Our university and college customers want a ready-built quadcopter that flies itself from what its own camera sees and sends first-person video back to the pilot. We have nothing like it in the catalogue. I expect 500 a year. They will strap their own things on top, so it has to carry 1.95 kg up there: a 1.3 kg battery and 0.65 kg of experiment. Without the battery it should weigh no more than 1.5 kg. Lasting thrust should be at least 1.8 times the laden weight, and 2.5 times for five seconds. Size the frame for 40 N from all four rotors at once.

Customers already own six-cell packs (25.2 V full, XT60 plugs), three-blade 10-inch propellers with a 5 mm bore and M5 nuts, and 5.8 GHz video aerials on SMA, so it has to take those. Keep it within 700 mm each way over the turning propellers and 180 mm tall before anything is strapped on. The camera must be stabilised, look from straight down to 30° above the horizon, and stay level in banks up to 40°. Keep the lens at least 45 mm off the ground. It needs satellite position and a compass, plus sockets for at least four small 5 V sensors drawing 150 mA between them. It flies in dry weather, in air up to 40 °C.

Students will crash it. A broken arm should be changed with hand tools, without soldering and without taking the electronics apart. We have mills, lathes, routers, a laser, a press brake, printers and a welding bay, and regular suppliers for castings, mouldings, extrusions, plating, grinding, circuit boards, and motors and radios.

## Design

**What the rotors and the deck must carry**

I plan for 1.38 kg without battery. With 1.95 kg on top that is 3.33 kg, or 32.7 N, so each rotor hovers at 8.2 N. The frame case is 4 × 40 = 160 N of lift. The load on the deck then presses down with 160 × 1.95 / 3.33 = 93.7 N.

**Design decisions**

1. **Rotor spacing: wide across, short lengthwise.** A square layout at 296 mm leaves only 42 mm between the left and right discs. The deck and the camera's post stand at blade height, and the blades would strike both. I set the motors 352 mm apart across and 296 mm lengthwise. That leaves 98 mm down the middle and 42 mm between front and rear discs. The discs cover 606 × 550 mm. Diagonal rotors turn the same way, so the craft can yaw without rolling.

2. **Four separate arms.** A one-piece frame has fewer joints, but one broken arm scraps it all. Here each arm lies between a lower plate and a clamp plate, on two M3 bolts 15 mm apart. The screws of the electronics stack pass the arm roots in open-ended slots, so an arm slides out with the stack in place. The slots are symmetrical, so one arm fits all four corners.

3. **Glass-epoxy arms, phenolic plates.** Carbon laminate is several times stiffer, but it conducts and screens aerials. This craft has bare 25 V pads close to the plates and a control aerial right behind the frame. I choose phenolic for the plates. Arms of it would flex too much, so they are glass-epoxy, which doesn't conduct either and is about 80 g heavier in all.
   - The arm is 20 × 7.5 mm. At the outer bolt the moment is 40 N × 180 mm = 7,200 N mm. The section left by the hole is 16.8 × 7.5² / 6 = 158 mm³, which gives 46 MPa, or 138 MPa if the hole's edge triples it. Glass-epoxy takes over 300 MPa in bending.
   - With a modulus of about 18 GPa, the tip rises 40 × 171³ / (3 × 18,000 × 703) = 5.3 mm at 40 N, and 1.1 mm in hover. Phenolic, at about 7 GPa, would let it rise 13.5 mm at 40 N.

4. **Direct-drive motors, limited by the plug.** The motors are bought 3510 outrunners of 900 rpm/V with M5 shafts.
   - A 10 × 5 inch propeller gives about 38 N at the motor's peak of 0.62 N m. Thrust and torque rise together, so hover needs 0.62 × 8.2 / 38 = 0.13 N m against 0.35 N m rated.
   - The XT60 sets the limit for all four: 60 A lasting and 100 A for 5 s, held by firmware. At 21 V, 60 A is 315 W a rotor. With 58% of that reaching the air over a 0.0507 m² disc, T = (2 × 1.2 × 0.0507 × 183²)^⅓ = 16 N. At 100 A the same sum gives about 22 N.

5. **A deck on eight posts.** Aluminium standoffs hold the top plate 32 mm above the lower one. The stack screws end 4.5 mm below it. If the whole 93.7 N bore at mid-span between the posts 100 mm apart, the moment would be 2,340 N mm on 54 × 2.5² / 6 = 56 mm³, or 42 MPa. Fabric-based phenolic takes about 100 MPa in bending. A long battery can cover the window of its leads, and pinched leads could burn. Two phenolic rails, screwed through the deck into the middle posts, therefore hold it 12 mm up. The plug is 8.8 mm thick when it lies flat, which leaves 3.2 mm over it. The rails stand 38 mm apart, too close for a 1.3 kg pack to drop between them.

6. **A two-axis camera head on one side arm.** The craft turns itself, so I leave out a third axis. The price is that the nearer the camera looks to straight down, the less of a bank it can level out. To cure that, roll must come first, with its motor on the nose and the pitch axis carried on it. That takes a stronger roll motor, nearer to the compass, so room, lens height, balance and compass have to be worked out again. A fork would widen the 56 mm gimbal to about 68 mm and load a nose that is already heavy. The roll axis lies inside the barrel: only the camera, its stop plate and a small rotor turn, behind a fixed glass dome.
   - **Pitch.** The head weighs about 60 g. Without the experiment the craft weighs 26.3 N, so its five-second thrust pulls 4 × 22 / 26.3 = 3.3 g. If the head's centre of mass lies 5 mm off the axis, that needs 0.06 × 9.81 × 3.3 × 0.005 = 0.010 N m, against 0.015 N m rated. Two 7 × 14 × 5 mm bearings stand 8.4 mm apart, centre to centre, in one bore. The inboard one lies within the motor's stator, which keeps the arm thin.
   - **Roll.** About 8 g turns. At 2 mm off the axis and 3.3 g it needs 0.0005 N m, against 0.006 N m rated.
   - **Stops** stand 5° beyond each working range, so the head cannot wind up its leads.

7. **Legs under the arms.** They are 51.5 mm tall and stand 33.5 mm inboard of each motor. The pitch axis is 73.5 mm up and the lens rim swings at 20.7 mm radius, so the lens never comes below 52.8 mm.

8. **The computer hangs under its own heat sink.** The image computer gives off 6 W through a soft pad into a finned lid. The gimbal board sits below it, with a pad to the case floor. Every socket faces a window in the case, so it is closed before it is wired.

9. **Aerials and compass away from current.** Satellite receiver and compass sit in a plastic nose box, clear of motor currents, with stainless 316 screws nearest to them. The control aerial stands upright behind the lower plate. The video aerial leans back from the tail on an SMA jack.

**Cables**

Three wires run along each arm under a taped cover. Two 12 AWG leads pass through a deck window, whose rear edge has silicone trim. The four leads of the camera head pass through a 5.4 mm bore in the pitch shaft with their plugs on.

**Making it, at 500 a year**

- Plates, arms and deck rails: routed from flat sheet, with outlines, holes, countersinks and eased edges only. The arms' main fibres run lengthwise.
- Legs: moulded in glass-filled nylon, 2,000 a year, tapered and cored from the top.
- Wire covers: extruded PVC, sawn to length.
- Standoffs, sleeves, pitch rotor, pitch shaft, lens ring: turned.
- Case, lid, nose base, gimbal strap, gimbal arm, camera carrier and camera shell: milled aluminium.
- Arm cover and roll stop: laser-cut sheet.
- Nose box and antenna holder: printed, in ASA and PETG.
- Bought: motors, propellers, speed controller, computer, radios, camera, bearings and fasteners. The flight, gimbal and port boards are our own, assembled outside.

**Assembly**

1. Press the nuts into the lower plate. Bolt on arms and clamp plate, then legs and motors.
2. Fit speed controller and capacitor, solder the motor and battery leads, tape on the covers, then add the flight board on its grommets.
3. Fit transmitter, receiver and fuse holder. Close the computer case, screw it down and plug in its rear leads.
4. Fit six standoffs, and push the antenna holder over the rear two.
5. Build the nose on the top plate with the front two standoffs already on, because the nose base covers their screws. Lead the battery plug through and screw the deck down, with the rails on top.
6. Plug the gimbal's six leads into the front of the case and screw it under the nose tongue. Fit the aerial, then the propellers.

To change an arm, take off propeller, motor and leg, peel off the cover, remove two bolts and ease the stack screw at that root by half a turn. The motor stays on its wires.

**Check against the brief**

| Target | Verdict |
|---|---|
| 1.95 kg on top | Met by calculation, 42 MPa in the deck against about 100 |
| 1.5 kg without battery | Not shown yet: an estimate of 1.38 kg, which leaves 0.12 kg for fuse and new gimbal; their mass has to be worked out, and the craft to be weighed |
| 1.8 and 2.5 times laden weight | To be tested; 2.0 and 2.7 estimated |
| 40 N on all four rotors | Arms met on strength, 138 MPa at the hole's edge against 300; the plates and bolts that hold their roots are still to be calculated; the tip rises 5.3 mm, and tethered flights have to show that tuning copes |
| 700 mm each way, 180 mm tall | Met: 606 × 550 mm, 155 mm |
| Straight down to 30° up; level to 40° | Range met in level flight, stops at 95°, 35° and 45°; level in a bank met looking ahead, missed looking straight down |
| Lens 45 mm off the ground | Met with this gimbal: 52.8 mm; to be worked out again for the new one |
| Four sensors, 150 mA | Met: six sockets, 0.2 A |
| Satellite position and compass | Fitted; compass accuracy to be tested, with the new gimbal too |
| XT60, propellers, SMA | Met, for propeller hubs 14 to 17 mm high; a lower hub needs a washer to reach the shaft's thread, so I must ask which hubs customers have |
| Flying by its camera, video to the pilot | Computer, camera and transmitter fitted; software to be tested |
| Air at 40 °C | To be tested |
| Arm change | Met |

**Weak spots I must cure**

- **Arm flex.** With 136 g at its tip a phenolic arm would swing at about 23 Hz, low enough to trouble the flight controller, and a craft out of control can hurt someone. The glass-epoxy arms reach 23 × √(18/7) = 37 Hz at most, as the plates flex too. Tethered flights have to show that tuning copes. If it doesn't, the arms must become thicker.
- **Motor supply.** It has no fuse, because a blown one drops the craft. Pulling the plug is the only isolation, once the radio's disarm switch has stopped the rotors. A short could start a fire, so the red lead needs a fuse that carries 100 A for 5 s and opens only in a short, when the craft drops anyway; its rating and its place on the short lead have to be worked out.
- **One-sided camera head.** A hard nose-over can dent its bearing races. That load has to be compared with their static rating, and the head needs a bumper if it is higher.
- **Compass.** The gimbal's magnets stand about 50 mm ahead of it, and the steel screws of the computer's lid about 30 mm away. The screws must become stainless 316, and the error from the turning magnets has to be worked out.
- **Control aerial.** Its lower end is 15 mm off the ground, where stones can hit it. Its clip must move up, as far as the video aerial leaves room.
- **Balance.** The nose is heavy, so the battery must be strapped a little aft.
- **Computer power.** A computer that draws the full 5 A for long would need more cooling. Without that, its software must hold it to 6 W.

The model that follows has neither the fuse nor the new gimbal yet. I won't release it for flight without the fuse, nor for sale without the new gimbal.

design.py (build123d, millimetres) builds the pieces and their assembly, and ends with product, the parts list, where each made piece names the folder of its shop programs. Its other words: bodies: what moves as one, the first standing still; joins: how the copies of a body hold; joints: a tree, each at 0 in the pose drawn; stops: copies that meet at the end of a range; cables: drawn only; order: each copy with the way it comes from, and how far; show: about six seconds of the product at work; carries: the load of its use; yearly: how many are made in a year; spec: the ratings, loads, sizes and flows of such a product; drives: what moves each axis; tools: tool points with their payload; balances: it walks, flies, swims or balances. Part 1 of 3:

FILE: design.py
"""Autonomous FPV quadcopter, 10-inch class. The nose points to -y, the craft's left side to +x."""

from math import atan2, cos, degrees, hypot, radians, sin, tan

from build123d import *


UP = (Align.CENTER, Align.CENTER, Align.MIN)
DOWN = (Align.CENTER, Align.CENTER, Align.MAX)
CLEAR = {1.6: 1.8, 2: 2.2, 2.2: 2.4, 2.5: 2.7, 3: 3.2}  # screw: clearance hole
SINK = {2: 4.5, 2.5: 5.6, 3: 6.8}  # screw: countersink for ISO 10642


def four(x, y):
    """The corners of a rectangle about the origin."""
    return [(-x, y), (-x, -y), (x, y), (x, -y)]


def both(points):
    """Points and their mirror images across the centre line."""
    return [(side * x, y) for x, y in points for side in (-1, 1)]


# ---- Frame
MOTOR_X, MOTOR_Y, ARM_ANGLE = 176, 148, 38.6
LEG_H, ARM_T, PLATE_T, STANDOFF_H, STANDOFF_D = 51.5, 7.5, 2.5, 32, 6
CLAMP_Z = LEG_H - PLATE_T
ARM_TOP = LEG_H + ARM_T
FLOOR_Z = ARM_TOP + PLATE_T
ROOF_Z = FLOOR_Z + STANDOFF_H
DECK_Z = ROOF_Z + PLATE_T
ARM_W, PAD_W, ARM_TIP, LOBE_U = 20, 35, 47, -171  # u runs along an arm, outward from its motor
ROOT_U = 0.1 - MOTOR_X / cos(radians(ARM_ANGLE))
ROOT_BOLTS_U = (-180, -195)
MOTOR_HOLES = four(9.5, 9.5)  # motor foot, 4 x M3 on 19 x 19
STACK = four(15.25, 15.25)  # control stack, 30.5 square
NUT_HOLE = 4.2  # for M3 press nuts
REAR_POST, FRONT_POST = (20, 105), (24.5, -122)
MID_POSTS = four(28, 50)
POSTS = [*MID_POSTS, *both([REAR_POST]), *both([FRONT_POST])]
LEG_U, LEG_SCREWS = -33.5, [(0, -6), (0, 6)]
LEG_SECTIONS = [(0, 10, 7.5), (44, 10.8, 13.5), (48, 10.9, 24.6), (LEG_H, 11, 25)]  # height, along, across
COVER_U, COVER_L, COVER_W, COVER_H, COVER_WALL = -161, 124.5, 16, 4.2, 1  # the cover stops 20 short of the motor's foot, to bare the leg screws
WIRE_D, WIRE_PITCH, WIRE_GATHERED = 3, 4.4, 3.05  # the wires lie close where they pass between the leg screws
STANDOFF_THREAD = 7.5
EDGE = 0.3  # eases the cut edges that wires and hands pass
PRESS, BOND, LEAD = 0.03, 0.04, 0.3  # interference and glue play on a diameter; lead-in


def on_arm(u, v=0.0, sx=1, sy=1):
    """Where a point of an arm lies in plan."""
    c, s = cos(radians(ARM_ANGLE)), sin(radians(ARM_ANGLE))
    return sx * (MOTOR_X + u * c - v * s), sy * (MOTOR_Y + u * s + v * c)


def from_motor(x, y):
    """The u and v on the rear left arm of a point in plan."""
    c, s = cos(radians(ARM_ANGLE)), sin(radians(ARM_ANGLE))
    return (x - MOTOR_X) * c + (y - MOTOR_Y) * s, (y - MOTOR_Y) * c - (x - MOTOR_X) * s


ROOT_BOLTS = [p for u in ROOT_BOLTS_U for p in four(*on_arm(u))]
LOBE_OUT, LOBE_IN = on_arm(LOBE_U, -ARM_W / 2), on_arm(LOBE_U, ARM_W / 2)
WAIST = (33, on_arm(LOBE_U - 20, -ARM_W / 2)[1])
# Half outlines: x, y and corner radius, from tail to nose
TOP_OUTLINE = [(13, 106, 4), (21, 112, 3), (26.5, 112, 3), (37.5, 58, 4), (27, 37, 8), (27, -37, 8), (37.5, -57, 4), (28, -127, 4)]
LEAD_WINDOW_END = 63  # the rear edge of the battery leads' window
TOP_WINDOWS = [[(11, 100, 4), (17.5, 86, 4), (8, 72, 4)], [(8, LEAD_WINDOW_END, 6), (16.5, 59, 5), (16.5, 37, 4)], [(16.5, -45, 4), (16.5, -64, 5), (8, -68, 6)]]
TRIM_L, TRIM_WALL, TRIM_LIP = 13, 0.8, 2.5  # silicone over that edge, where a pull on the plug lays the leads
RAIL_X, RAIL_W, RAIL_L, RAIL_H = 26, 14, 112, 12  # the rails hold a pack off the leads and their plug, which is 8.8 thick when it lies flat
LOWER_OUTLINE = [(28.5, 119, 4), (30, 89, 10), (37, 62, 6), (37, LOBE_IN[1] - 1, 3), (*LOBE_OUT, 2), (*WAIST, 4), (WAIST[0], -WAIST[1], 4),
                 (LOBE_OUT[0], -LOBE_OUT[1], 2), (37, 1 - LOBE_IN[1], 3), (37, -64, 6), (27.5, -127, 4)]
CLAMP_CORNERS = [(*on_arm(LOBE_U - 28, ARM_W / 2), 6), (*LOBE_IN, 2), (*LOBE_OUT, 2), (*WAIST, 4)]
CLAMP_OUTLINE = CLAMP_CORNERS + [(x, -y, r) for x, y, r in CLAMP_CORNERS[::-1]]
STACK_U, STACK_V = from_motor(*STACK[2])
SLOT_W, MITRE = 3.7, tan(radians(ARM_ANGLE))
SLOT_OUT, SLOT_IN, SLOT_END = abs(STACK_V) + SLOT_W / 2, abs(STACK_V) - SLOT_W / 2, STACK_U + SLOT_W / 2
# Half outlines of an arm: v, u and corner radius
ARM_OUTLINE = [(0, ARM_TIP, 4), (PAD_W / 2, 14, 8), (PAD_W / 2, -11, 8), (ARM_W / 2, -21, 8), (ARM_W / 2, ROOT_U + ARM_W / 2 * MITRE, 2),
               (SLOT_OUT, ROOT_U + SLOT_OUT * MITRE, 1), (SLOT_OUT, SLOT_END, 1.8), (SLOT_IN, SLOT_END, 1.8), (SLOT_IN, ROOT_U + 1, 1.5)]
ARM_WINDOW = [(0, 36.5, 1.7), (10.5, 17, 1.7)]

# ---- Rotor motor, bought whole and balanced; heights are above the arm
FOOT_D, FOOT_T, SCALLOP_D, SCALLOP_AT = 33, 5, 15, 18.5
TUBE_D, TUBE_TOP, CLIP_ROOM, RUNNING = 16, 21, (11, 2.3), 0.05
STATOR_D, STATOR_Z, STATOR_H, COIL_END, AIR_GAP, SLOTS, POLES = 35, 9.5, 10, 2, 0.5, 12, 14
BELL_D, BELL_Z, BELL_WAIST, BELL_SEAM, BELL_CEILING, SEAT_Z, HUB_D = 42, 7.7, 12.5, 22, 23.2, 27, 28
VENTS, SPOKE_W, VENT_IN, VENT_OUT = 14, 1.6, 14.4, 19
GRIP_W, GRIP_DEPTH, GRIP_IN, GRIP_OUT = 1.2, 0.3, 4.5, 12.5  # grooves that the propeller's hub beds into
SHAFT_D, SHAFT_BORE, SHAFT_TOP, PROP_THREAD = 5, 2.5, 51.5, 11  # propeller seat: 5 mm, M5 x 0.8
# Turned outlines: radius and height
BASE_OUTSIDE = [(FOOT_D / 2, 0), (FOOT_D / 2, FOOT_T - 1), (FOOT_D / 2 - 1, FOOT_T), (TUBE_D / 2, FOOT_T), (TUBE_D / 2, TUBE_TOP)]
BASE_INSIDE = [(SHAFT_D / 2 + RUNNING, TUBE_TOP), (SHAFT_D / 2 + RUNNING, CLIP_ROOM[1]), (CLIP_ROOM[0] / 2, CLIP_ROOM[1]), (CLIP_ROOM[0] / 2, 0)]
BELL_SHAFT = [(0, 0.5), (3.5, 0.5), (3.5, CLIP_ROOM[1] - RUNNING), (SHAFT_D / 2, CLIP_ROOM[1] - RUNNING), (SHAFT_D / 2, TUBE_TOP + RUNNING), (3.5, TUBE_TOP + RUNNING)]
BELL_INSIDE = [(3.5, BELL_CEILING), (VENT_OUT + 0.2, BELL_CEILING), (VENT_OUT + 0.2, STATOR_Z + STATOR_H), (STATOR_D / 2 + AIR_GAP, STATOR_Z + STATOR_H), (STATOR_D / 2 + AIR_GAP, BELL_Z)]
BELL_OUTSIDE = [(BELL_D / 2 - 1.6, BELL_Z), (BELL_D / 2, BELL_WAIST), (BELL_D / 2, BELL_SEAM - 0.4), (BELL_D / 2 - 0.5, BELL_SEAM), (BELL_D / 2 - 0.5, BELL_SEAM + 0.6),
                (19.5, SEAT_Z - 2.5), (HUB_D / 2, SEAT_Z), (SHAFT_D / 2, SEAT_Z), (SHAFT_D / 2, SHAFT_TOP - 0.5), (SHAFT_D / 2 - 0.5, SHAFT_TOP), (0, SHAFT_TOP)]

# ---- Propeller, bought balanced
PROP_R, HUB_H, NUT_SEAT_H, PROP_BORE, BLADE_LAND, BLADE_AZIMUTH = 127, 15, 16, 5.03, 0.7, 90
PROP_NUT_H = 7
# Blades as steep at the tip as at the root would stall; these twist to a pitch of 5 inches, for 38 N at the motor's 0.62 N m
# Blade stations: radius; leading edge (ahead, height); trailing edge (ahead, height); thickness
BLADE = [(8, 7, 13.8, -6.5, 1.4, 3.6), (22, 9.6, 14.5, -8.8, 1, 3.4), (36, 13.1, 14.1, -9.1, 1.9, 2.8), (51, 14.1, 13.1, -8.2, 4.3, 2.3),
         (66, 12.9, 12.8, -7.3, 6.8, 2), (81, 10.6, 12.4, -6.2, 8.4, 1.7), (96, 7.9, 11.9, -5.6, 9.1, 1.5), (111, 5.1, 11.3, -5.1, 9.5, 1.3), (PROP_R, 2.3, 10.7, -4.4, 9.6, 1.1)]

# ---- Electronics in the body
# The stack screws clamp the frame through their press nuts; the lock nuts above only nip the grommets, so that the gyro floats
SPACER_H, GROMMET_H, BOARD_T, NUT_H = 5, 8, 1.6, 1.5
GROMMET_Z = FLOOR_Z + NUT_H + SPACER_H
ESC_Z = GROMMET_Z + (GROMMET_H - BOARD_T) / 2
FLIGHT_Z = ESC_Z + GROMMET_H
ESC_W, FLIGHT_W, PHASE_PADS, PHASE_X, POLE_X, POLE_Y = 43, 40, (2.5, 7, 11.5), 22.5, 3.6, 25
CAP_D, CAP_L, CAP_Y = 12.5, 25, 31
MAIN_LEAD_D, TIE_Y, TIE_W, TIE_T = 3.4, 34, 2.5, 1  # one tie holds the capacitor and relieves the battery leads
MAIN_LEAD_Z = FLOOR_Z + CAP_D / 2 + ((CAP_D + MAIN_LEAD_D) ** 2 / 4 - POLE_X ** 2) ** 0.5
VTX_Y, VTX_W, VTX_H, VTX_HOLES = 80, 36, 15, four(10, 10)  # 20 mm square, M2
RECEIVER_AT, RECEIVER_SIZE = (16, 50), (11, 18, 2.4)
TAP_X, FUSE_Y, FUSE_SIZE = (-6.8, -9.6), -44, (4.5, 20, 11)  # the two pads that feed the case, and the fuse next to them
STACK_SOCKET_X = 5  # at the flight board's front and rear edge
CASE_Y, CASE_W, CASE_L, CASE_H, CASE_WALL, CASE_SCREWS = -92, 40, 48, 20.5, 1.5, four(16.5, 20.5)
CASE_POST, LEDGE_Y, LEDGE_Z = (13.5, 17.6), 11, 5.3  # the inner corner of a corner post; the board's ledge runs on from its foot
LID_T, FIN_H, FIN_T, FIN_PITCH, FINS, CASE_THREAD = 2.5, 3, 1.2, 4, 6, 5
# Every socket in the case faces a window, so all plugs go in from outside. Front (-1) or rear (1) wall, x, z, width and height
CASE_WINDOWS, WINDOW_R = [(-1, 0, 5.9, 24, 7), (-1, -6, 14, 8, 4), (1, 0, 7.8, 25, 4.2), (1, 0, 18.2, 24, 12)], 1.7
GIMBAL_BOARD_END, GIMBAL_BOARD_HOLES = 22, four(15.4, 14)
GIMBAL_BOARD = [(12.9, GIMBAL_BOARD_END, 2), (12.9, 17, 1), (18.1, 17, 2.4), (18.1, -17, 2.4), (12.9, -17, 1), (12.9, -GIMBAL_BOARD_END, 2)]
PHASE_SOCKETS, SENSOR_SOCKETS, VIDEO_SOCKET_X = (-4, 4), (-7.5, 0, 7.5), -6  # at the front: pitch, roll; Hall, roll angle, inertial sensor; camera
BATTERY_SOCKET_X, SUPPLY_SOCKET_X = -7.6, 5.1  # at the rear: from the fuse; to the computer
# A soft pad takes the 5 V converter's heat from the gimbal board's underside to the case's floor; its notch clears a tall capacitor
HEAT_PAD_AT, HEAT_PAD, HEAT_PAD_NOTCH = (-4, -2), (18, 12), (4, 6)  # its front right corner; width and length
COMPUTER_W, COMPUTER_L, COMPUTER_HOLES, COMPUTER_GAP = 26, 44, four(8, 14), 4
FINE_SOCKET = (5.4, 2.9, 1.7)  # 0.8 mm pitch, four ways; its plug is 4.8 x 1.6 at most
PLUG_AT, PLUG_LEAN = (0, 67.5, 107.5), 35
ANTENNA_AT, ANTENNA_RISE, STALK_L, STALK_D, RADOME_D, RADOME_L = (0, 115, 78.1), 40, 90, 6.2, 20, 20
SMA_D, SMA_PITCH, SMA_HOLE, SMA_FLATS, SMA_NUT_H, SMA_ENGAGED, SMA_PLUG_L = 6.35, 0.706, 6.5, 8, 2, 5, 9  # SMA bulkhead, 1/4-36
HOLDER_W, HOLDER_END, HOLDER_ROOF, HOLDER_WALL, HOLDER_WEB, HOLDER_SLAB = 18, 18, 3, 2.4, 2.5, 5
SLEEVE_D, SLEEVE_SLIT, SQUEEZE = 9.2, 1.2, 0.08  # the holder's slit sleeves are sprung over the rear standoffs
WEB_FACE = -SMA_NUT_H - 0.3  # along the antenna, from its plug's face
WEB_BACK = WEB_FACE - HOLDER_WEB
# The control antenna stands upright behind the lower plate, in a clip on the holder's strut
DIPOLE_AT, DIPOLE_D, DIPOLE_L, DIPOLE_HUB, DIPOLE_STUB = (0, 133, 45), 3, 60, (5, 14), (2.4, 4.5)
STRUT_W, STRUT_T, CLIP_D, CLIP_MOUTH, COAX_X, COAX_NOTCH = 7, 4, 7.8, 4.3, 5.2, 2

# ---- Nose
NOSE_Y, DAMPER_H, NOSE_T, BOSS_H = -99.5, 3.5, 4, 2
NOSE_Z = DECK_Z + DAMPER_H
BOX_Z = NOSE_Z + NOSE_T
NOSE_OUTLINE = [(29.5, 23.5, 4), (29.5, -28, 3), (17, -35.5, 3), (17, -61.5, 2)]
NOSE_GROOVES = [[(21.5, 17.8), (25.5, 18), (30.5, 16)], [(21.5, -20.3), (25.5, -20.5), (30.5, -18.5)]]  # an arc across each end of a wing
NOSE_GROOVE, NOSE_WINDOW = (1.7, 0.8), (19, 34)
NOSE_POCKETS, NOSE_POCKET_H = [(0, -33, 27, 23), (-24, -2, 7, 46), (24, -2, 7, 46)], 2.2  # x, y, width and length
DAMPERS, DAMPER_D, DAMPER_HOLE, DAMPER_UNDER, DAMPER_WASHER_T = four(15, 10.5), 9, 6.5, 1.5, 0.8
DAMPER_SLEEVE = (4.5, CLEAR[3], DAMPER_UNDER + PLATE_T + DAMPER_H)  # outside, bore and length; it takes the screw's force past the silicone
BOX_W, BOX_L, BOX_H, BOX_WALL, BOX_SCREWS = 43, 46, 11, 1.2, four(16, 17.5)
BOX_SEAM = 0.3  # under the skirt, so that the bosses always reach the board
PORT_W, PORT_H, PORT_Z, FRONT_PORTS, SIDE_PORTS = 8, 5.2, 6.2, (-9, 9), (-10.5, 10.5)
PORT_BOARD, HARNESS_Y = (39.5, 42), 13
GNSS_W, GNSS_Y = 18, 2
STRAP_SCREW_Y, STRAP_SCREWS, STRAP_SEAT, STRAP_T, STRAP_END = -152, (-13, 13), (5, 2.5), 2.5, 17

# ---- Gimbal. Its pieces are drawn with z along the pitch axis, y up and x aft.
PITCH_Y, PITCH_Z, LOOK_DOWN = -148.5, 73.5, 15
ARM_X, GIMBAL_ARM_T, GIMBAL_R, POST_W, ARM_COVER_T, ARM_COVER_BLEND = -26, 11, 15.5, 15, 1.21, 1
POST_H = NOSE_Z - STRAP_T - PITCH_Z
POST_SCREW_Z, POST_THREAD, POST_DOWEL, DOWEL_DEPTH = 5, 6.5, (-4.5, 8), 4.5
DOWEL_D, DOWEL_L, DOWEL_SEAT, DOWEL_SLIP = 2, 6, 1.98, 2.03
# Two 687 bearings are bonded in one bore against its lip, with a sleeve between their outer rings. A wave washer preloads them
BEARING_D, BEARING_BORE, BEARING_W, BEARING_PITCH_D, BALL_D = 14, 7, 5, 10.5, 2
POCKET_D, POCKET_H, LIP_Z, LIP_D, PITCH_BOSS, PITCH_TUBE_D = 25, 4.8, 18.2, 12.5, 18.7, 16
SEAT_D, JOURNAL, SPACER_D, SPACER_L = BEARING_D + 0.02, BEARING_BORE - 0.01, BEARING_D - 0.05, LIP_Z - POCKET_H - 2 * BEARING_W
SPACER_OUTSIDE = [(SPACER_D / 2 - LEAD, SPACER_L), (SPACER_D / 2, SPACER_L - LEAD), (SPACER_D / 2, LEAD), (SPACER_D / 2 - LEAD, 0)]
WASHER_D, WAVE_H, SHIM_T = 9.6, 0.5, 0.2  # the wave washer is 1.0 high when free
CIRCLIP_T, CIRCLIP_GROOVE, CIRCLIP_MARGIN = 0.8, (6.7, 0.9), 0.8  # DIN 471, 7 x 0.8
PITCH_STATOR_Z, PITCH_STATOR_H, PITCH_STATOR_D, PITCH_SHOULDER_D, PITCH_MAGNET = 12.8, 4, 24, 17.8, (28, 24.6, 4.5)
# The two Hall sensors stand half a pole apart, 90 electrical degrees, and give sine and cosine
HALL_AT, HALL_SIZE, HALL_R, HALL_SPREAD = (0, -11.8), (9, 4.6, 1), 13, 180 / POLES
# Every lead passes its slot or the shaft with its plug on, and is then laid in the channel behind the cover
LEAD_SLOT, LEAD_SLOT_R, MOTOR_SLOT_ANGLE, HALL_SLOT_ANGLE = (6, 2.8), 10.6, 180, 270
CHANNEL_W, CHANNEL_H, CHANNEL_TURN, CHANNEL_R = 5.5, 2.5, (POST_W / 2, 13), 2.5
# A pin in the arm runs in a groove of the rotor's rim, and stops the head 5 degrees beyond its working range before it winds its leads
STOP_DOWN, STOP_UP, STOP_R, STOP_ANGLE, STOP_PROUD, GROOVE_W, GROOVE_DEPTH = 95, 35, 14.5, 106, 1.2, 2.4, 1
STOP_PIN = (STOP_R * cos(radians(STOP_ANGLE)), STOP_R * sin(radians(STOP_ANGLE)))
GROOVE_PLAY = degrees((GROOVE_W - DOWEL_D) / 2 / STOP_R)
GROOVE_START, GROOVE_SWEEP = STOP_ANGLE - STOP_DOWN + GROOVE_PLAY, STOP_DOWN + STOP_UP - 2 * GROOVE_PLAY
CUP_X, CUP_R, CUP_L, CUP_DEPTH, CUP_SEAT, CUP_HUB_D, CUP_HUB_L, CUP_SCREWS = -14.6, 16.5, 9.6, 7.6, 5.6, 10.5, 3, [(-8.5, 0), (8.5, 0)]
SHAFT_SEAT, COLLAR_D, SPINDLE_BORE, BORE_EASE = 7.5, 9, 5.4, 0.2
PILOT_R = (CUP_HUB_D - 0.05) / 2  # it grows by 0.02 when the shaft is pressed in
CUP_OUTSIDE = [(PILOT_R - LEAD, CUP_L + CUP_HUB_L), (PILOT_R, CUP_L + CUP_HUB_L - LEAD), (PILOT_R, CUP_L), (CUP_R - 0.4, CUP_L), (CUP_R, CUP_L - 0.4)]
CUP_RIM = [(CUP_R - 0.4, 0), (CUP_R, 0.4), (CUP_R, CUP_L - 0.4)]
CUP_INSIDE = [(PITCH_MAGNET[0] / 2 + BOND / 2 + LEAD, 0), (PITCH_MAGNET[0] / 2 + BOND / 2, LEAD), (PITCH_MAGNET[0] / 2 + BOND / 2, CUP_SEAT), (12.5, CUP_SEAT),
              (12.5, CUP_DEPTH), (SHAFT_SEAT / 2 + LEAD, CUP_DEPTH), (SHAFT_SEAT / 2, CUP_DEPTH + LEAD)]
CIRCLIP_X = ARM_X + POCKET_H - WAVE_H - SHIM_T - CIRCLIP_T
SPINDLE_X = CIRCLIP_X - CIRCLIP_MARGIN
SPINDLE_COLLAR, SPINDLE_SEAT = ARM_X + LIP_Z - SPINDLE_X, CUP_X + CUP_DEPTH - SPINDLE_X
SPINDLE_L = CUP_X + CUP_L + CUP_HUB_L - SPINDLE_X
SPINDLE_OUTER = [(JOURNAL / 2 - LEAD, 0), (JOURNAL / 2, LEAD), (JOURNAL / 2, SPINDLE_COLLAR), (COLLAR_D / 2, SPINDLE_COLLAR), (COLLAR_D / 2, SPINDLE_SEAT)]
SPINDLE_INNER = [((SHAFT_SEAT + PRESS) / 2 - LEAD, SPINDLE_L), ((SHAFT_SEAT + PRESS) / 2, SPINDLE_L - 0.6), ((SHAFT_SEAT + PRESS) / 2, SPINDLE_SEAT), (COLLAR_D / 2, SPINDLE_SEAT)]
HEAD_X = CUP_X + CUP_L
HEAD_R, HEAD_L, HEAD_TOP, HEAD_WALL, HEAD_FRONT = 17, 34, 13.5, 1.2, 14
HEAD_SLOPE, HEAD_CORNER, HEAD_BLEND = (15.3, 53), 6.5, 2  # distance and direction of the rear flat; radii
HEAD_SCREWS, TOWER_THREAD = [(-5.5, 3.5), (-5.5, HEAD_L - 3.5)], 4.5  # the screws at x and z
LENS_D, LENS_SEAT, LENS_FACE, WINDOW_D, APERTURE = 16, 14.8, 19.5, 13, 12
LENS_L = LENS_FACE - LENS_SEAT
DOME_R, DOME_WALL, DOME_H = 20, 0.7, 2  # both faces of the dome have one centre, so it leaves the camera's focus alone
LENS_OUTSIDE = [(LENS_D / 2 - 1, LENS_L), (LENS_D / 2 - BOND / 2, LENS_L - 1.8), (LENS_D / 2 - BOND / 2, 0)]
LENS_INSIDE = [(WINDOW_D / 2 + BOND / 2, LENS_L), (WINDOW_D / 2 + BOND / 2, LENS_L - 1.5), (APERTURE / 2, LENS_L - 1.5), (APERTURE / 2, 0)]
CARRIER_L, CARRIER_H, CARRIER_FRONT, CARRIER_BACK, CARRIER_WALL, CHEEKS, TOWER = 32.5, 15, -11, 13, 2, (6, 4.5), (-7.7, -3)
ROLL_D, ROLL_H, ROLL_BASE_D, ROLL_BASE_H, ROLL_STATOR, ROLL_END_T = 19, 10.5, 17, 3, (15, 3), 2.6
ROLL_FOOT, ROLL_FACE = [(-5, 0), (5, 0)], [(-6.3, 0), (6.3, 0)]
# The ear of a plate under the camera meets the carrier's cheeks 5 degrees beyond the working range
ROLL_STOP, ROLL_PLATE_T, CAMERA_D, EAR_L, CHEEK_EDGE = 45, 0.91, 17.2, 14.5, (HEAD_L / 2 - CHEEKS[0], CARRIER_H / 2)
EAR_W = 2 * hypot(*CHEEK_EDGE) * sin(atan2(*CHEEK_EDGE) - radians(ROLL_STOP))
CAMERA_Z, CAMERA_L, CAMERA_SOCKET_Y = ROLL_H + ROLL_PLATE_T, 13, 6.2


def outline(half, across=False):
    """A face that is symmetric about y, from the corners of its +x half; turned to lie along x if across."""
    corners = half + [(-x, y, r) for x, y, r in half[::-1] if x]
    with BuildSketch() as sketch:
        Polygon(*[(x, y) for x, y, _ in corners[::-1]], align=None)
        for x, y, r in corners:
            fillet(sketch.vertices().sort_by_distance((x, y, 0))[0], r)
    return sketch.sketch.rotate(Axis.Z, -90) if across else sketch.sketch


def half_section(points):
    """The section of a turned piece, from radii and heights."""
    corners = [p for p, q in zip(points, points[1:] + points[:1]) if p != q]
    with BuildSketch(Plane.XZ) as sketch:
        Polygon(*corners, align=None)
    return sketch.sketch


# ================================================================ Frame
def make_arm():
    with BuildPart() as arm:
        extrude(outline(ARM_OUTLINE, across=True), ARM_T)
        extrude(outline(ARM_WINDOW, across=True), ARM_T, mode=Mode.SUBTRACT)
        with Locations((0, 0, ARM_T)):
            Hole(4)
        chamfer(arm.edges().group_by(Axis.Z)[-1], EDGE)
        with Locations((0, 0, ARM_T)):
            with Locations(*MOTOR_HOLES, *[(u, 0) for u in ROOT_BOLTS_U]):
                Hole(CLEAR[3] / 2)
            with Locations(*[(LEG_U + u, v) for u, v in LEG_SCREWS]):
                CounterSinkHole(CLEAR[2.5] / 2, SINK[2.5] / 2, counter_sink_angle=90)
    return arm.part


def make_lower_plate():
    with BuildPart() as plate:
        extrude(outline(LOWER_OUTLINE), PLATE_T)
        # Air reaches the transmitter and the computer's case from below
        with BuildSketch():
            with Locations((0, VTX_Y)):
                SlotOverall(28, 10, rotation=90)
            with Locations((0, CASE_Y)):
                RectangleRounded(24, 36, 5)
        extrude(amount=PLATE_T, mode=Mode.SUBTRACT)
        chamfer(plate.edges().group_by(Axis.Z)[-1], EDGE)
        with Locations(*ROOT_BOLTS, *STACK):
            Hole(NUT_HOLE / 2)
        with Locations(*POSTS, *both([(CAP_D / 2 + TIE_T / 2, TIE_Y)])):
            Hole(CLEAR[3] / 2)
        with Locations(*[(x, CASE_Y + y) for x, y in CASE_SCREWS]):
            Hole(CLEAR[2.5] / 2)
        with Locations(*[(x, VTX_Y + y) for x, y in VTX_HOLES]):
            Hole(CLEAR[2] / 2)
    return plate.part


def make_clamp_plate():
    with BuildPart() as plate:
        extrude(outline(CLAMP_OUTLINE), PLATE_T)
        chamfer(plate.edges().group_by(Axis.Z)[-1], EDGE)
        with Locations(*ROOT_BOLTS, *STACK):
            Hole(CLEAR[3] / 2)
    return plate.part


def make_top_plate():
    with BuildPart() as plate:
        extrude(outline(TOP_OUTLINE), PLATE_T)
        for window in TOP_WINDOWS:
            extrude(outline(window), PLATE_T, mode=Mode.SUBTRACT)
        # Cable way and damper holes under the nose base
        with BuildSketch():
            with Locations((0, NOSE_Y)):
                RectangleRounded(*NOSE_WINDOW, 3)
        extrude(amount=PLATE_T, mode=Mode.SUBTRACT)
        with Locations(*[(x, NOSE_Y + y) for x, y in DAMPERS]):
            Hole(DAMPER_HOLE / 2)
        chamfer(plate.edges().group_by(Axis.Z)[-1], EDGE)
        with Locations(*POSTS):
            Hole(CLEAR[3] / 2)
    return plate.part


def make_edge_trim():
    with BuildPart() as trim:
        with BuildSketch(Plane.YZ) as section:
            with Locations((-TRIM_WALL, PLATE_T / 2)):
                Rectangle(TRIM_WALL + TRIM_LIP, PLATE_T + 2 * TRIM_WALL, align=(Align.MIN, Align.CENTER))
            fillet(section.vertices().group_by(Axis.X)[0], TRIM_WALL)
            Rectangle(TRIM_LIP, PLATE_T, align=Align.MIN, mode=Mode.SUBTRACT)
        extrude(amount=TRIM_L / 2, both=True)
    return trim.part


def make_deck_rail():
    """The left rail; turned by half a turn it is the right one."""
    with BuildPart() as rail:
        with BuildSketch():
            RectangleRounded(RAIL_W, RAIL_L, 3)
        extrude(amount=RAIL_H)
        chamfer(rail.edges().group_by(Axis.Z)[-1], EDGE)
        with Locations(*[(x - RAIL_X, y, RAIL_H) for x, y in MID_POSTS[2:]]):
            CounterSinkHole(CLEAR[3] / 2, SINK[3] / 2, counter_sink_angle=90)
    return rail.part


def tapped(d, pitch, depth):
    """The room of a blind tapped hole below z = 0: the thread, then the tap drill's bore."""
    with BuildPart() as room:
        Cylinder(d / 2, depth, align=DOWN)
        Cylinder((d - pitch) / 2, depth + 3 * pitch, align=DOWN)
    return room.part


def make_standoff():
    with BuildPart() as post:
        Cylinder(STANDOFF_D / 2, STANDOFF_H, align=UP)
        chamfer(post.edges().filter_by(GeomType.CIRCLE), LEAD)
        with Locations(Location((0, 0, STANDOFF_H)), Rotation(180, 0, 0)):
            add(tapped(3, 0.5, STANDOFF_THREAD), mode=Mode.SUBTRACT)
    return post.part


def make_leg():
    with BuildPart() as leg:
        for z, along, across in LEG_SECTIONS:
            with BuildSketch(Plane.XY.offset(z)):
                RectangleRounded(along, across, 1.5)
        loft(ruled=True)
        # Cored from the top, with seats for two inserts
        for z, along, across in ((2.2, 5.6, 3.4), (LEG_H, 6.8, 5.4)):
            with BuildSketch(Plane.XY.offset(z)):
                RectangleRounded(along, across, 1.2)
        loft(mode=Mode.SUBTRACT)
        with Locations(*[(u, v, LEG_H) for u, v in LEG_SCREWS]):
            Hole(3.5 / 2, 5.2)
    return leg.part


def make_wire_cover():
    with BuildPart() as cover:
        with BuildSketch(Plane.YZ) as section:
            Rectangle(COVER_W, COVER_H, align=(Align.CENTER, Align.MIN))
            fillet(section.vertices().group_by(Axis.Y)[-1], 1.4)
            Rectangle(COVER_W - 2 * COVER_WALL, COVER_H - COVER_WALL, align=(Align.CENTER, Align.MIN), mode=Mode.SUBTRACT)
            fillet(section.vertices().group_by(Axis.Y)[-2], 0.4)
        extrude(amount=COVER_L)
    return cover.part


# ================================================================ Rotor
def make_motor_base():
    """The motor's fixed part: foot, bearing tube and laminations."""
    stack = stator_stack(TUBE_D, STATOR_D, STATOR_H, 2.4, 1)
    with BuildPart() as base:
        revolve(half_section(BASE_OUTSIDE + BASE_INSIDE), Axis.Z)
        # Scallops let air in and the three leads out
        with PolarLocations(SCALLOP_AT, 4):
            Cylinder(SCALLOP_D / 2, FOOT_T, align=UP, mode=Mode.SUBTRACT)
        with Locations(*MOTOR_HOLES):
            Hole(3 / 2)
        with Locations((0, 0, STATOR_Z)):
            add(stack)
    return base.part


def make_bell():
    """The motor's turning part: bell, magnet ring and shaft."""
    with BuildPart() as bell:
        revolve(half_section(BELL_SHAFT + BELL_INSIDE + BELL_OUTSIDE), Axis.Z)
        fillet(bell.edges().filter_by(GeomType.CIRCLE).filter_by_position(Axis.Z, BELL_WAIST - 0.1, BELL_WAIST + 0.1), 15)
        with BuildSketch(Plane.XY.offset(SEAT_Z)) as vents:
            Circle(VENT_OUT)
            Circle(VENT_IN, mode=Mode.SUBTRACT)
            with PolarLocations(VENT_IN, VENTS):
                Rectangle(VENT_IN, SPOKE_W, mode=Mode.SUBTRACT)
            fillet(vents.vertices(), 0.8)
        extrude(amount=BELL_CEILING - SEAT_Z, mode=Mode.SUBTRACT)
        with BuildSketch(Plane.XY.offset(SEAT_Z)):
            with PolarLocations((GRIP_IN + GRIP_OUT) / 2, VENTS):
                SlotCenterToCenter(GRIP_OUT - GRIP_IN, GRIP_W)
        extrude(amount=-GRIP_DEPTH, mode=Mode.SUBTRACT)
        with Locations((0, 0, SHAFT_TOP)):
            Cylinder(SHAFT_BORE / 2, PROP_THREAD, align=DOWN, mode=Mode.SUBTRACT)
    return bell.part


def stator_stack(bore, outer, height, tooth, shoe):
    """A laminated 12-slot stack."""
    with BuildPart() as stack:
        with BuildSketch():
            Circle(outer / 2)
            Circle(outer / 2 - shoe, mode=Mode.SUBTRACT)
            with PolarLocations(outer / 2, SLOTS, 180 / SLOTS):
                Rectangle(4 * shoe, 2 * shoe, mode=Mode.SUBTRACT)
            with PolarLocations(0, SLOTS):
                Rectangle(outer / 2 - shoe / 2, tooth, align=(Align.MIN, Align.CENTER))
            Circle(bore / 2 + 1.5 * shoe)
            Circle(bore / 2, mode=Mode.SUBTRACT)
        extrude(amount=height)
    return stack.part


def stator_coils(inner, outer, height, tooth, wire, end):
    """Twelve coils round the teeth, tied by the ring of their interconnections."""
    with BuildPart() as coil:
        with BuildSketch(Plane.YZ.offset(inner)):
            with Locations((0, height / 2)):
                RectangleRounded(tooth + 2 * wire, height + 2 * end, wire)
                Rectangle(tooth, height, mode=Mode.SUBTRACT)
        extrude(amount=outer - inner)
    with BuildPart() as coils:
        with PolarLocations(0, SLOTS):
            add(coil.part)
        with BuildSketch(Plane.XY.offset(-end * 0.9)):
            Circle(inner + 1)
            Circle(inner - 0.2, mode=Mode.SUBTRACT)
        extrude(amount=end * 0.6)
    return coils.part


def make_stator_winding():
    return stator_coils(10, 16.2, STATOR_H, 2.4, 1.3, COIL_END)


def blade_line(station, side):
    """Points across a blade from trailing to leading edge: its back (1) or face (-1)."""
    r, y1, z1, y0, z0, thick = station
    points = []
    for s, full in ((0, 0), (0.25, 0.55), (0.5, 0.92), (0.7, 1), (0.88, 0.68), (1, 0)):
        half = (BLADE_LAND + (thick - BLADE_LAND) * full) / 2
        camber = 0.035 * (y1 - y0) * 4 * s * (1 - s)
        points.append((r, y0 + (y1 - y0) * s, z0 + (z1 - z0) * s + camber + side * half))
    return points


def blade_section(station):
    back, face = blade_line(station, 1), blade_line(station, -1)
    with BuildLine() as section:
        Spline(*back)
        Line(back[-1], face[-1])
        Spline(*face[::-1])
        Line(face[0], back[0])
    return Face(section.wire())


def make_propeller_ccw():
    with BuildPart() as blade:
        loft([blade_section(station) for station in BLADE])
    with BuildPart() as pocket:
        for z, draft in ((0, 0), (HUB_H - 2.5, 0.2)):
            with BuildSketch(Plane.XY.offset(z)) as level:
                Polygon((5.4 + draft, draft - 2), (11 - draft, 2 * draft - 5.2), (11 - draft, 5.2 - 2 * draft), (5.4 + draft, 2 - draft), align=None)
                fillet(level.vertices(), 1.2)
        loft()
    with BuildPart() as prop:
        Cone(HUB_D / 2, HUB_D / 2 - 0.15, HUB_H, align=UP)
        with Locations((0, 0, HUB_H)):
            Cone(5.8, 5.7, NUT_SEAT_H - HUB_H, align=UP)
        with PolarLocations(0, 3):
            add(blade.part)
        # Six pockets from below leave a rim, a boss and ribs
        with PolarLocations(0, 6, 30):
            add(pocket.part, mode=Mode.SUBTRACT)
        Hole(PROP_BORE / 2)
    return prop.part


def make_propeller_cw():
    with BuildPart() as prop:
        add(make_propeller_ccw())
        mirror(about=Plane.XZ, mode=Mode.REPLACE)
    return prop.part


def make_propeller_nut():
    with BuildPart() as nut:
        with BuildSketch():
            RegularPolygon(6, 6, major_radius=False)
        extrude(amount=4)
        chamfer(nut.edges().group_by(Axis.Z)[-1], 0.4)
        with Locations((0, 0, 4)):
            Cone(4.2, 3.3, PROP_NUT_H - 4, align=UP)
        Hole(5 / 2)
    return nut.part


# ================================================================ Electronics in the body
def make_speed_controller():
    with BuildPart() as esc:
        with BuildSketch():
            RectangleRounded(ESC_W, ESC_W, 4)
            with Locations(*[p for y in PHASE_PADS for p in four(PHASE_X, y)]):
                Rectangle(4, 3.2)
            with Locations((0, POLE_Y - 1)):
                RectangleRounded(14, 7, 1)
        extrude(amount=BOARD_T)
        with Locations(*STACK):
            Hole(2)
        # Transistors on both faces, ceramic capacitors, a shunt for each channel and the signal socket
        switches = [p for x, y in ((16.5, 2.9), (16.5, 8.6), (9.8, 2.9)) for p in four(x, y)]
        with Locations(*[(x, y, BOARD_T / 2) for x, y in switches]):
            Box(6, 5, BOARD_T + 2)
        with Locations((0, 0, BOARD_T)):
            with GridLocations(4, 2.4, 2, 9):
                Box(3.2, 1.6, 1.6, align=UP)
            with Locations(*four(8.6, 8.6)):
                Box(6.3, 3.2, 0.8, align=UP)
        with Locations((0, 2.2 - ESC_W / 2)):
            Box(10, 4.4, 2.9, align=DOWN)
    return esc.part


def make_capacitor():
    with BuildPart() as cap:
        Cylinder(CAP_D / 2, CAP_L, align=UP)
        fillet(cap.edges().filter_by(GeomType.CIRCLE), 0.8)
        # The legs lie against the underside of the battery pads
        with Locations(*[(x, FLOOR_Z + CAP_D / 2 - ESC_Z + 0.3) for x in (-2.5, 2.5)]):
            Cylinder(0.3, CAP_Y - POLE_Y + 1.5, align=DOWN)
    return cap.part


def make_cable_tie():
    height = MAIN_LEAD_Z + MAIN_LEAD_D / 2 - ARM_TOP
    with BuildPart() as tie:
        for band, mode in ((TIE_T, Mode.ADD), (0, Mode.SUBTRACT)):
            loop = outline([(CAP_D / 2 + band, height + band, 2 + band), (CAP_D / 2 + band, -band, 0.8 + band)])
            extrude(Plane.XZ * loop, TIE_W / 2, both=True, mode=mode)
        with Locations((0, 0, height)):
            Box(4, 4.4, 3.4, align=UP)
    return tie.part


def make_flight_board():
    with BuildPart() as board:
        with BuildSketch():
            RectangleRounded(FLIGHT_W, FLIGHT_W, 3)
        extrude(amount=BOARD_T)
        with Locations(*STACK):
            Hole(2)
    return board.part


def grommet(bore, waist, flange, lower, plate, upper):
    """A silicone grommet, as fitted; the board or plate lies between its flanges."""
    r, top = flange / 2, lower + plate + upper
    with BuildPart() as part:
        revolve(half_section([(bore / 2, 0), (r - 0.4, 0), (r, 0.4), (r, lower), (waist / 2, lower), (waist / 2, lower + plate), (r, lower + plate),
                              (r, top - 0.4), (r - 0.4, top), (bore / 2, top)]), Axis.Z)
    return part.part


def make_stack_grommet():
    return grommet(3.1, 4, 6.8, (GROMMET_H - BOARD_T) / 2, BOARD_T, (GROMMET_H - BOARD_T) / 2)


def make_damper():
    return grommet(DAMPER_SLEEVE[0], DAMPER_HOLE, DAMPER_D, DAMPER_UNDER, PLATE_T, DAMPER_H)


def make_damper_sleeve():
    outside, bore, length = DAMPER_SLEEVE
    with BuildPart() as sleeve:
        Cylinder(outside / 2, length, align=UP)
        Hole(bore / 2)
    return sleeve.part


def make_video_transmitter():
    with BuildPart() as vtx:
        with BuildSketch(Plane.XY.offset(2)):
            RectangleRounded(VTX_W, VTX_W, 3)
        extrude(amount=VTX_H - 2)
        with Locations((0, 0, VTX_H)):
            with GridLocations(3.4, 1, 9, 1):
                Box(2, VTX_W, 3, align=DOWN, mode=Mode.SUBTRACT)
        with Locations(*VTX_HOLES):
            Cylinder(2.5, 2, align=UP)
            Cylinder(1, 5, align=UP, mode=Mode.SUBTRACT)
    return vtx.part


def make_receiver():
    with BuildPart() as receiver:
        Box(*RECEIVER_SIZE, align=UP)
        # The coaxial socket
        with Locations((0, RECEIVER_SIZE[1] / 2 - 2, RECEIVER_SIZE[2])):
            Cylinder(1.3, 2, align=UP)
    return receiver.part


def make_control_antenna():
    """A T dipole along z; its cable leaves toward -y."""
    with BuildPart() as dipole:
        Cylinder(DIPOLE_D / 2, DIPOLE_L)
        Cylinder(DIPOLE_HUB[0] / 2, DIPOLE_HUB[1])
        fillet(dipole.edges().filter_by(GeomType.CIRCLE).group_by(Axis.Z)[0] + dipole.edges().filter_by(GeomType.CIRCLE).group_by(Axis.Z)[-1], 1)
        with BuildSketch(Plane.XZ):
            Circle(DIPOLE_STUB[0] / 2)
        extrude(amount=DIPOLE_STUB[1])
    return dipole.part


def make_fuse_holder():
    """The fuse stands in it from above; its lead runs along y."""
    with BuildPart() as holder:
        with BuildSketch():
            RectangleRounded(FUSE_SIZE[0] + 4, FUSE_SIZE[1], 2)
        extrude(amount=FUSE_SIZE[2] - 3)
        Box(FUSE_SIZE[0], 11, FUSE_SIZE[2], align=UP)
    return holder.part


def case_wall(side):
    """The outer face of the case's front (-1) or rear (1) wall, with x as in the case."""
    return Plane((0, side * CASE_L / 2, 0), x_dir=(1, 0, 0), z_dir=(0, side, 0))


def make_computer_case():
    with BuildPart() as case:
        with BuildSketch():
            RectangleRounded(CASE_W, CASE_L, 3.5)
        extrude(amount=CASE_H)
        # The room inside, between four corner posts with ledges for the gimbal board
        for z, (x, y) in ((LEDGE_Z, CASE_POST), (CASE_WALL, (CASE_POST[0], LEDGE_Y))):
            with BuildSketch(Plane.XY.offset(z)) as room:
                Rectangle(CASE_W - 2 * CASE_WALL, CASE_L - 2 * CASE_WALL)
                with Locations(*four(CASE_W / 2, CASE_L / 2)):
                    RectangleRounded(CASE_W - 2 * x, CASE_L - 2 * y, 2.3, mode=Mode.SUBTRACT)
                fillet([v for v in room.vertices() if CASE_W / 2 - abs(v.X) < CASE_WALL + 0.01 or CASE_L / 2 - abs(v.Y) < CASE_WALL + 0.01], 2.5)
            extrude(amount=CASE_H, mode=Mode.SUBTRACT)
        with Locations(*GIMBAL_BOARD_HOLES):
            Cylinder(2 / 2, LEDGE_Z, align=UP, mode=Mode.SUBTRACT)
        # The windows' edges are eased for the leads
        for side, x, z, width, height in CASE_WINDOWS:
            for ease, depth, taper in ((0, 2 * CASE_WALL, 0), (EDGE, EDGE, 45)):
                with BuildSketch(case_wall(side)):
                    with Locations((x, -side * z)):
                        RectangleRounded(width + 2 * ease, height + 2 * ease, WINDOW_R + ease)
                extrude(amount=-depth, taper=taper, mode=Mode.SUBTRACT)
        with Locations(*CASE_SCREWS):
            with Locations(Location((0, 0, CASE_H)), Rotation(180, 0, 0)):
                add(tapped(2.5, 0.45, CASE_THREAD), mode=Mode.SUBTRACT)
    return case.part


def make_gimbal_board():
    with BuildPart() as board:
        extrude(outline(GIMBAL_BOARD), BOARD_T)
        with Locations(*GIMBAL_BOARD_HOLES):
            Hole(CLEAR[2] / 2)
    return board.part


def make_thermal_pad():
    """As fitted, squeezed between floor and board."""
    with BuildPart() as pad:
        with BuildSketch():
            Rectangle(*HEAT_PAD, align=Align.MIN)
            with Locations((0, HEAT_PAD[1])):
                Rectangle(*HEAT_PAD_NOTCH, align=(Align.MIN, Align.MAX), mode=Mode.SUBTRACT)
        extrude(amount=LEDGE_Z - CASE_WALL)
    return pad.part


def make_computer_lid():
    with BuildPart() as lid:
        with BuildSketch():
            RectangleRounded(CASE_W, CASE_L, 3.5)
        extrude(amount=LID_T)
        with Locations((0, 0, LID_T)):
            with GridLocations(FIN_PITCH, 1, FINS, 1):
                Box(FIN_T, CASE_L, FIN_H, align=UP)
        with Locations(*CASE_SCREWS):
            Hole(CLEAR[2.5] / 2)
        with Locations(*COMPUTER_HOLES):
            Hole(2 / 2)
    return lid.part


def make_image_computer():
    end = COMPUTER_L / 2
    with BuildPart() as module:
        with BuildSketch():
            RectangleRounded(COMPUTER_W, COMPUTER_L, 2)
        extrude(amount=BOARD_T)
        # Soldered spacers, memory, the processor under its thermal pad, and the sockets for flight board and transmitter
        with Locations((0, 0, BOARD_T)):
            Box(15, 15, COMPUTER_GAP, align=UP)
            with Locations((0, -12), (0, 12)):
                Box(10, 7, 1, align=UP)
            with Locations(*COMPUTER_HOLES):
                Cylinder(2, COMPUTER_GAP, align=UP)
            with Locations(*both([(STACK_SOCKET_X, end - 2.2)])):
                Box(6, 4.4, 2.9, align=UP)
        # Under it, the sockets for its supply and for the camera
        with Locations((SUPPLY_SOCKET_X, end - 2.8)):
            Box(12.6, 5.6, 2, align=DOWN)
        with Locations((VIDEO_SOCKET_X, FINE_SOCKET[1] / 2 - end)):
            Box(*FINE_SOCKET, align=DOWN)
        with Locations(*COMPUTER_HOLES):
            Hole(CLEAR[2] / 2)
    return module.part


def make_battery_plug():
    """XT60: pins 7.2 apart, z toward the battery."""
    with BuildPart() as plug:
        with BuildSketch() as shell:
            Rectangle(16, 8.2)
            chamfer(shell.vertices().group_by(Axis.X)[0], 2.2)
        extrude(amount=15)
        with BuildSketch(Plane.XY.offset(7.5)) as mouth:
            Rectangle(14, 6.4)
            chamfer(mouth.vertices().group_by(Axis.X)[0], 1.7)
            with Locations((-POLE_X, 0), (POLE_X, 0)):
                Circle(1.75, mode=Mode.SUBTRACT)
        extrude(amount=7.5, mode=Mode.SUBTRACT)
        # A grip recess in each broad face
        with Locations((0.8, -4.1, 6.5), (0.8, 4.1, 6.5)):
            Box(10, 0.6, 6, mode=Mode.SUBTRACT)
        with Locations((0, 0, 1)):
            Box(17.4, 8.8, 2)
        with Locations((-POLE_X, 0), (POLE_X, 0)):
            Cylinder(2.6, 5, align=DOWN)
    return plug.part


def antenna_plane(origin):
    """z runs out along the antenna."""
    return Plane(origin, x_dir=(1, 0, 0), z_dir=(0, cos(radians(ANTENNA_RISE)), sin(radians(ANTENNA_RISE))))


def make_antenna_holder():
    socket = antenna_plane((0, ANTENNA_AT[1] - REAR_POST[1], ANTENNA_AT[2] - FLOOR_Z))
    clip_y, clip_z, slope = DIPOLE_AT[1] - REAR_POST[1], DIPOLE_AT[2] - FLOOR_Z, tan(radians(ANTENNA_RISE))
    face = socket.offset(WEB_FACE)

    def on_web(z, behind=0.0):
        """The y and z of a point in the web's face, or so far behind it."""
        return face.origin.Y + (face.origin.Z - z) * slope - behind / cos(radians(ANTENNA_RISE)), z

    with BuildPart() as holder:
        # The web leans with the antenna, on two cheeks. It runs on as a strut to the control antenna's clip
        with BuildSketch(Plane.YZ):
            Polygon((0, 0), (13, 0), on_web(6), (0, STANDOFF_H), align=None)
        extrude(amount=HOLDER_W / 2, both=True)
        with BuildSketch(Plane.YZ):
            Polygon(on_web(10), on_web(10, STRUT_T), on_web(clip_z + 4, STRUT_T), (clip_y, clip_z + 4), (clip_y, 0), align=None)
        extrude(amount=STRUT_W / 2, both=True)
        with Locations((0, clip_y, clip_z - DIPOLE_HUB[1] / 2)):
            Cylinder(CLIP_D / 2, 2 * DIPOLE_HUB[1], align=UP)
        # Below the roof nothing stands beyond the web's face, so fingers and an open spanner reach the antenna's nut
        with Locations(face):
            Box(HOLDER_W, 4 * STANDOFF_H, STANDOFF_H, align=UP, mode=Mode.SUBTRACT)
        # A wall from sleeve to sleeve, with a doorway for both coaxial leads
        Box(2 * REAR_POST[0], HOLDER_WALL, STANDOFF_H, align=UP)
        with BuildSketch(Plane.YZ):
            Polygon((-STANDOFF_H / 2, 0), on_web(0, HOLDER_SLAB), on_web(STANDOFF_H, HOLDER_SLAB), align=None)
        extrude(amount=HOLDER_W / 2 - HOLDER_WALL, both=True, mode=Mode.SUBTRACT)
        with Locations((COAX_X, 0)):
            Box(COAX_NOTCH, 2 * HOLDER_END, COAX_NOTCH, align=UP, mode=Mode.SUBTRACT)
        with BuildSketch(Plane.XY.offset(clip_z - DIPOLE_HUB[1])):
            with Locations((0, clip_y)):
                Circle((DIPOLE_HUB[0] - SQUEEZE) / 2)
                Polygon(*[(x * CLIP_MOUTH / 2, y) for x, y in ((-1, 0), (1, 0), (1, 2), (1.6, CLIP_D / 2), (-1.6, CLIP_D / 2), (-1, 2))], align=None)
        extrude(amount=3 * DIPOLE_HUB[1] / 2 + 8, mode=Mode.SUBTRACT)
        with Locations(Location((0, clip_y, clip_z), (90, 0, 0))):
            Cylinder(DIPOLE_STUB[0] / 2 + 0.4, CLIP_D, align=UP, mode=Mode.SUBTRACT)
        # The roof, and a slit sleeve of full height on each rear standoff
        with BuildSketch(Plane.XY.offset(STANDOFF_H)):
            Polygon((-REAR_POST[0], -4), (REAR_POST[0], -4), (REAR_POST[0], 4), (HOLDER_W / 2, HOLDER_END), (-HOLDER_W / 2, HOLDER_END), (-REAR_POST[0], 4), align=None)
        extrude(amount=-HOLDER_ROOF)
        for side in (-1, 1):
            with Locations((side * REAR_POST[0], 0)):
                Cylinder(SLEEVE_D / 2, STANDOFF_H, align=UP)
                Cylinder((STANDOFF_D - SQUEEZE) / 2, STANDOFF_H, align=UP, mode=Mode.SUBTRACT)
                Cone(STANDOFF_D / 2 + 0.5, STANDOFF_D / 2 - 0.5, 1, align=UP, mode=Mode.SUBTRACT)
                with Locations((side * SLEEVE_D / 2, 0)):
                    Box(SLEEVE_D, SLEEVE_SLIT, STANDOFF_H, align=UP, mode=Mode.SUBTRACT)
        # The plug's way past the roof, the bulkhead hole, and a hexagon that keeps the jack from turning
        with Locations(face):
            Cylinder(11.6 / 2, 30, align=UP, mode=Mode.SUBTRACT)
            Cylinder(SMA_HOLE / 2 + 0.1, HOLDER_WEB, align=DOWN, mode=Mode.SUBTRACT)
        with BuildSketch(socket.offset(WEB_BACK)):
            RegularPolygon(SMA_FLATS / 2 + 0.2, 6, major_radius=False)
        extrude(amount=-HOLDER_SLAB, mode=Mode.SUBTRACT)
    return holder.part

def make_antenna_jack():
    with BuildPart() as jack:
        with BuildSketch(Plane.XY.offset(WEB_BACK)):
            RegularPolygon(SMA_FLATS / 2, 6, major_radius=False)
        extrude(amount=-2)
        with Locations((0, 0, WEB_BACK)):
            Cylinder(SMA_D / 2, SMA_ENGAGED - WEB_BACK, align=UP)
            Cylinder(2, 6, align=DOWN)
    return jack.part


def make_antenna():
    with BuildPart() as antenna:
        with Locations((0, 0, STALK_L)):
            Cylinder(RADOME_D / 2, RADOME_L, align=UP)
        fillet(antenna.edges().filter_by(GeomType.CIRCLE), 2.5)
        Cylinder(STALK_D / 2, STALK_L, align=UP)
        with BuildSketch():
            RegularPolygon(SMA_FLATS / 2, 6, major_radius=False)
        extrude(amount=SMA_PLUG_L)
        Cylinder(SMA_D / 2, 6, align=UP, mode=Mode.SUBTRACT)
    return antenna.part


# ================================================================ Nose
def make_nose_base():
    with BuildPart() as base:
        extrude(outline(NOSE_OUTLINE), NOSE_T)
        with BuildSketch(Plane.XY.offset(NOSE_T)):
            for groove in NOSE_GROOVES:
                SlotArc(Edge.make_three_point_arc(*groove), NOSE_GROOVE[0])
            mirror(about=Plane.YZ)
        extrude(amount=-NOSE_GROOVE[1], mode=Mode.SUBTRACT)
        # Board bosses, cable window and the dampers' threads lie under the box
        with Locations(*[(x, y, NOSE_T) for x, y in BOX_SCREWS]):
            Cylinder(2.3, BOSS_H, align=UP)
            Hole(CLEAR[2.2] / 2)
        with BuildSketch():
            RectangleRounded(*NOSE_WINDOW, 3)
        extrude(amount=NOSE_T, mode=Mode.SUBTRACT)
        with BuildSketch():
            for x, y, width, length in NOSE_POCKETS:
                with Locations((x, y)):
                    RectangleRounded(width, length, 3)
        extrude(amount=NOSE_POCKET_H, mode=Mode.SUBTRACT)
        with Locations(*DAMPERS):
            Hole(3 / 2)
        with Locations(*[(x, STRAP_SCREW_Y - NOSE_Y, NOSE_T) for x in STRAP_SCREWS]):
            CounterBoreHole(CLEAR[2.5] / 2, STRAP_SEAT[0] / 2, STRAP_SEAT[1])
    return base.part


def box_ports():
    """The six sockets' openings in the nose box, each on a plane whose z points out of its wall."""
    front = [Plane((x, -BOX_L / 2, PORT_Z), x_dir=(1, 0, 0), z_dir=(0, -1, 0)) for x in FRONT_PORTS]
    return front + [Plane((side * BOX_W / 2, y, PORT_Z), x_dir=(0, 1, 0), z_dir=(side, 0, 0)) for side in (-1, 1) for y in SIDE_PORTS]


def make_nose_box():
    boss_z = BOSS_H + BOARD_T
    with BuildPart() as box:
        with BuildSketch(Plane.XY.offset(BOX_SEAM)):
            RectangleRounded(BOX_W, BOX_L, 3)
        extrude(amount=BOX_H - BOX_SEAM)
        chamfer(box.edges().group_by(Axis.Z)[-1], 0.4)
        with BuildSketch():
            RectangleRounded(BOX_W - 2 * BOX_WALL, BOX_L - 2 * BOX_WALL, 3 - BOX_WALL)
        extrude(amount=BOX_H - BOX_WALL, mode=Mode.SUBTRACT)
        # The bosses hold the board down and take the tapping screws
        with Locations(*[(x, y, boss_z) for x, y in BOX_SCREWS]):
            Cylinder(2.3, BOX_H - BOX_WALL - boss_z, align=UP)
            Cylinder(0.9, BOX_H - BOX_WALL - boss_z, align=UP, mode=Mode.SUBTRACT)
        with Locations(*box_ports()):
            Box(PORT_W, PORT_H, 2 * BOX_WALL + 0.2, mode=Mode.SUBTRACT)
    return box.part


def make_port_board():
    with BuildPart() as board:
        with BuildSketch():
            RectangleRounded(*PORT_BOARD, 2)
        extrude(amount=BOARD_T)
        with Locations(*BOX_SCREWS):
            Hole(CLEAR[2.2] / 2)
    return board.part


def make_satellite_receiver():
    with BuildPart() as gnss:
        Box(GNSS_W, GNSS_W, 2.8, align=UP)
        with Locations((0, 0, 2.8)):
            Box(15, 15, 2, align=UP)
    return gnss.part


# ================================================================ Gimbal
def make_gimbal_strap():
    start = ARM_X - ARM_COVER_T
    with BuildPart() as strap:
        with BuildSketch():
            with Locations(((start + STRAP_END) / 2, 0)):
                RectangleRounded(STRAP_END - start, POST_W, 1.5)
        extrude(amount=STRAP_T)
        with Locations((ARM_X + POST_SCREW_Z, 0, STRAP_T)):
            CounterSinkHole(CLEAR[3] / 2, SINK[3] / 2, counter_sink_angle=90)
        with Locations((ARM_X + POST_DOWEL[1], POST_DOWEL[0])):
            Hole(DOWEL_SLIP / 2)
        with Locations(*[(x, STRAP_SCREW_Y - PITCH_Y) for x in STRAP_SCREWS]):
            Hole(2.5 / 2)
    return strap.part


def keyhole():
    """The gimbal arm seen along the pitch axis."""
    with BuildSketch() as sketch:
        Circle(GIMBAL_R)
        Rectangle(POST_W, POST_H, align=(Align.CENTER, Align.MIN))
        fillet(sketch.vertices().filter_by_position(Axis.Y, 1, POST_H - 1), 3.5)
    return sketch.sketch


def make_gimbal_arm():
    with BuildPart() as arm:
        extrude(keyhole(), GIMBAL_ARM_T)
        # Stator tube, and one bore for both bearings
        Cylinder(PITCH_SHOULDER_D / 2, PITCH_STATOR_Z, align=UP)
        Cylinder(PITCH_TUBE_D / 2 - BOND / 2, PITCH_BOSS, align=UP)
        chamfer(arm.edges().group_by(Axis.Z)[-1], LEAD)
        Hole(LIP_D / 2)
        Cylinder(SEAT_D / 2, LIP_Z, align=UP, mode=Mode.SUBTRACT)
        with Locations((0, 0, POCKET_H)):
            Cone(SEAT_D / 2 + LEAD, SEAT_D / 2, LEAD, align=UP, mode=Mode.SUBTRACT)
        # Under the cover: room for the circlip and the leads, their way out behind the post, and two slots to the motor
        Cylinder(POCKET_D / 2, POCKET_H, align=UP, mode=Mode.SUBTRACT)
        with BuildSketch():
            with Locations(CHANNEL_TURN):
                Circle(CHANNEL_R + CHANNEL_W)
                Circle(CHANNEL_R, mode=Mode.SUBTRACT)
                Rectangle(POST_W, POST_W, align=(Align.MAX, Align.MIN), mode=Mode.INTERSECT)
                with Locations((-CHANNEL_R, 0)):
                    Rectangle(CHANNEL_W, 4, align=Align.MAX)
        extrude(amount=CHANNEL_H, mode=Mode.SUBTRACT)
        with BuildSketch():
            for angle in (MOTOR_SLOT_ANGLE, HALL_SLOT_ANGLE):
                with PolarLocations(LEAD_SLOT_R, 1, angle):
                    SlotOverall(*LEAD_SLOT, rotation=90)
        extrude(amount=GIMBAL_ARM_T, mode=Mode.SUBTRACT)
        with Locations((*STOP_PIN, GIMBAL_ARM_T)):
            Cylinder(DOWEL_SEAT / 2, DOWEL_L - STOP_PROUD, align=DOWN, mode=Mode.SUBTRACT)
        with BuildSketch(Plane.XY.offset(GIMBAL_ARM_T)):
            with Locations(HALL_AT):
                RectangleRounded(HALL_SIZE[0] + 0.4, HALL_SIZE[1] + 0.4, 1.3)
        extrude(amount=-HALL_SIZE[2], mode=Mode.SUBTRACT)
        with Locations(Location((0, POST_H, POST_SCREW_Z), (-90, 0, 0))):
            add(tapped(3, 0.5, POST_THREAD), mode=Mode.SUBTRACT)
        with Locations(Location((POST_DOWEL[0], POST_H, POST_DOWEL[1]), (-90, 0, 0))):
            Cylinder(DOWEL_SEAT / 2, DOWEL_DEPTH, align=DOWN, mode=Mode.SUBTRACT)
    return arm.part


def make_arm_cover():
    with BuildPart() as cover:
        extrude(keyhole(), ARM_COVER_T)
        fillet(cover.edges().group_by(Axis.Z)[0], ARM_COVER_BLEND)
    return cover.part
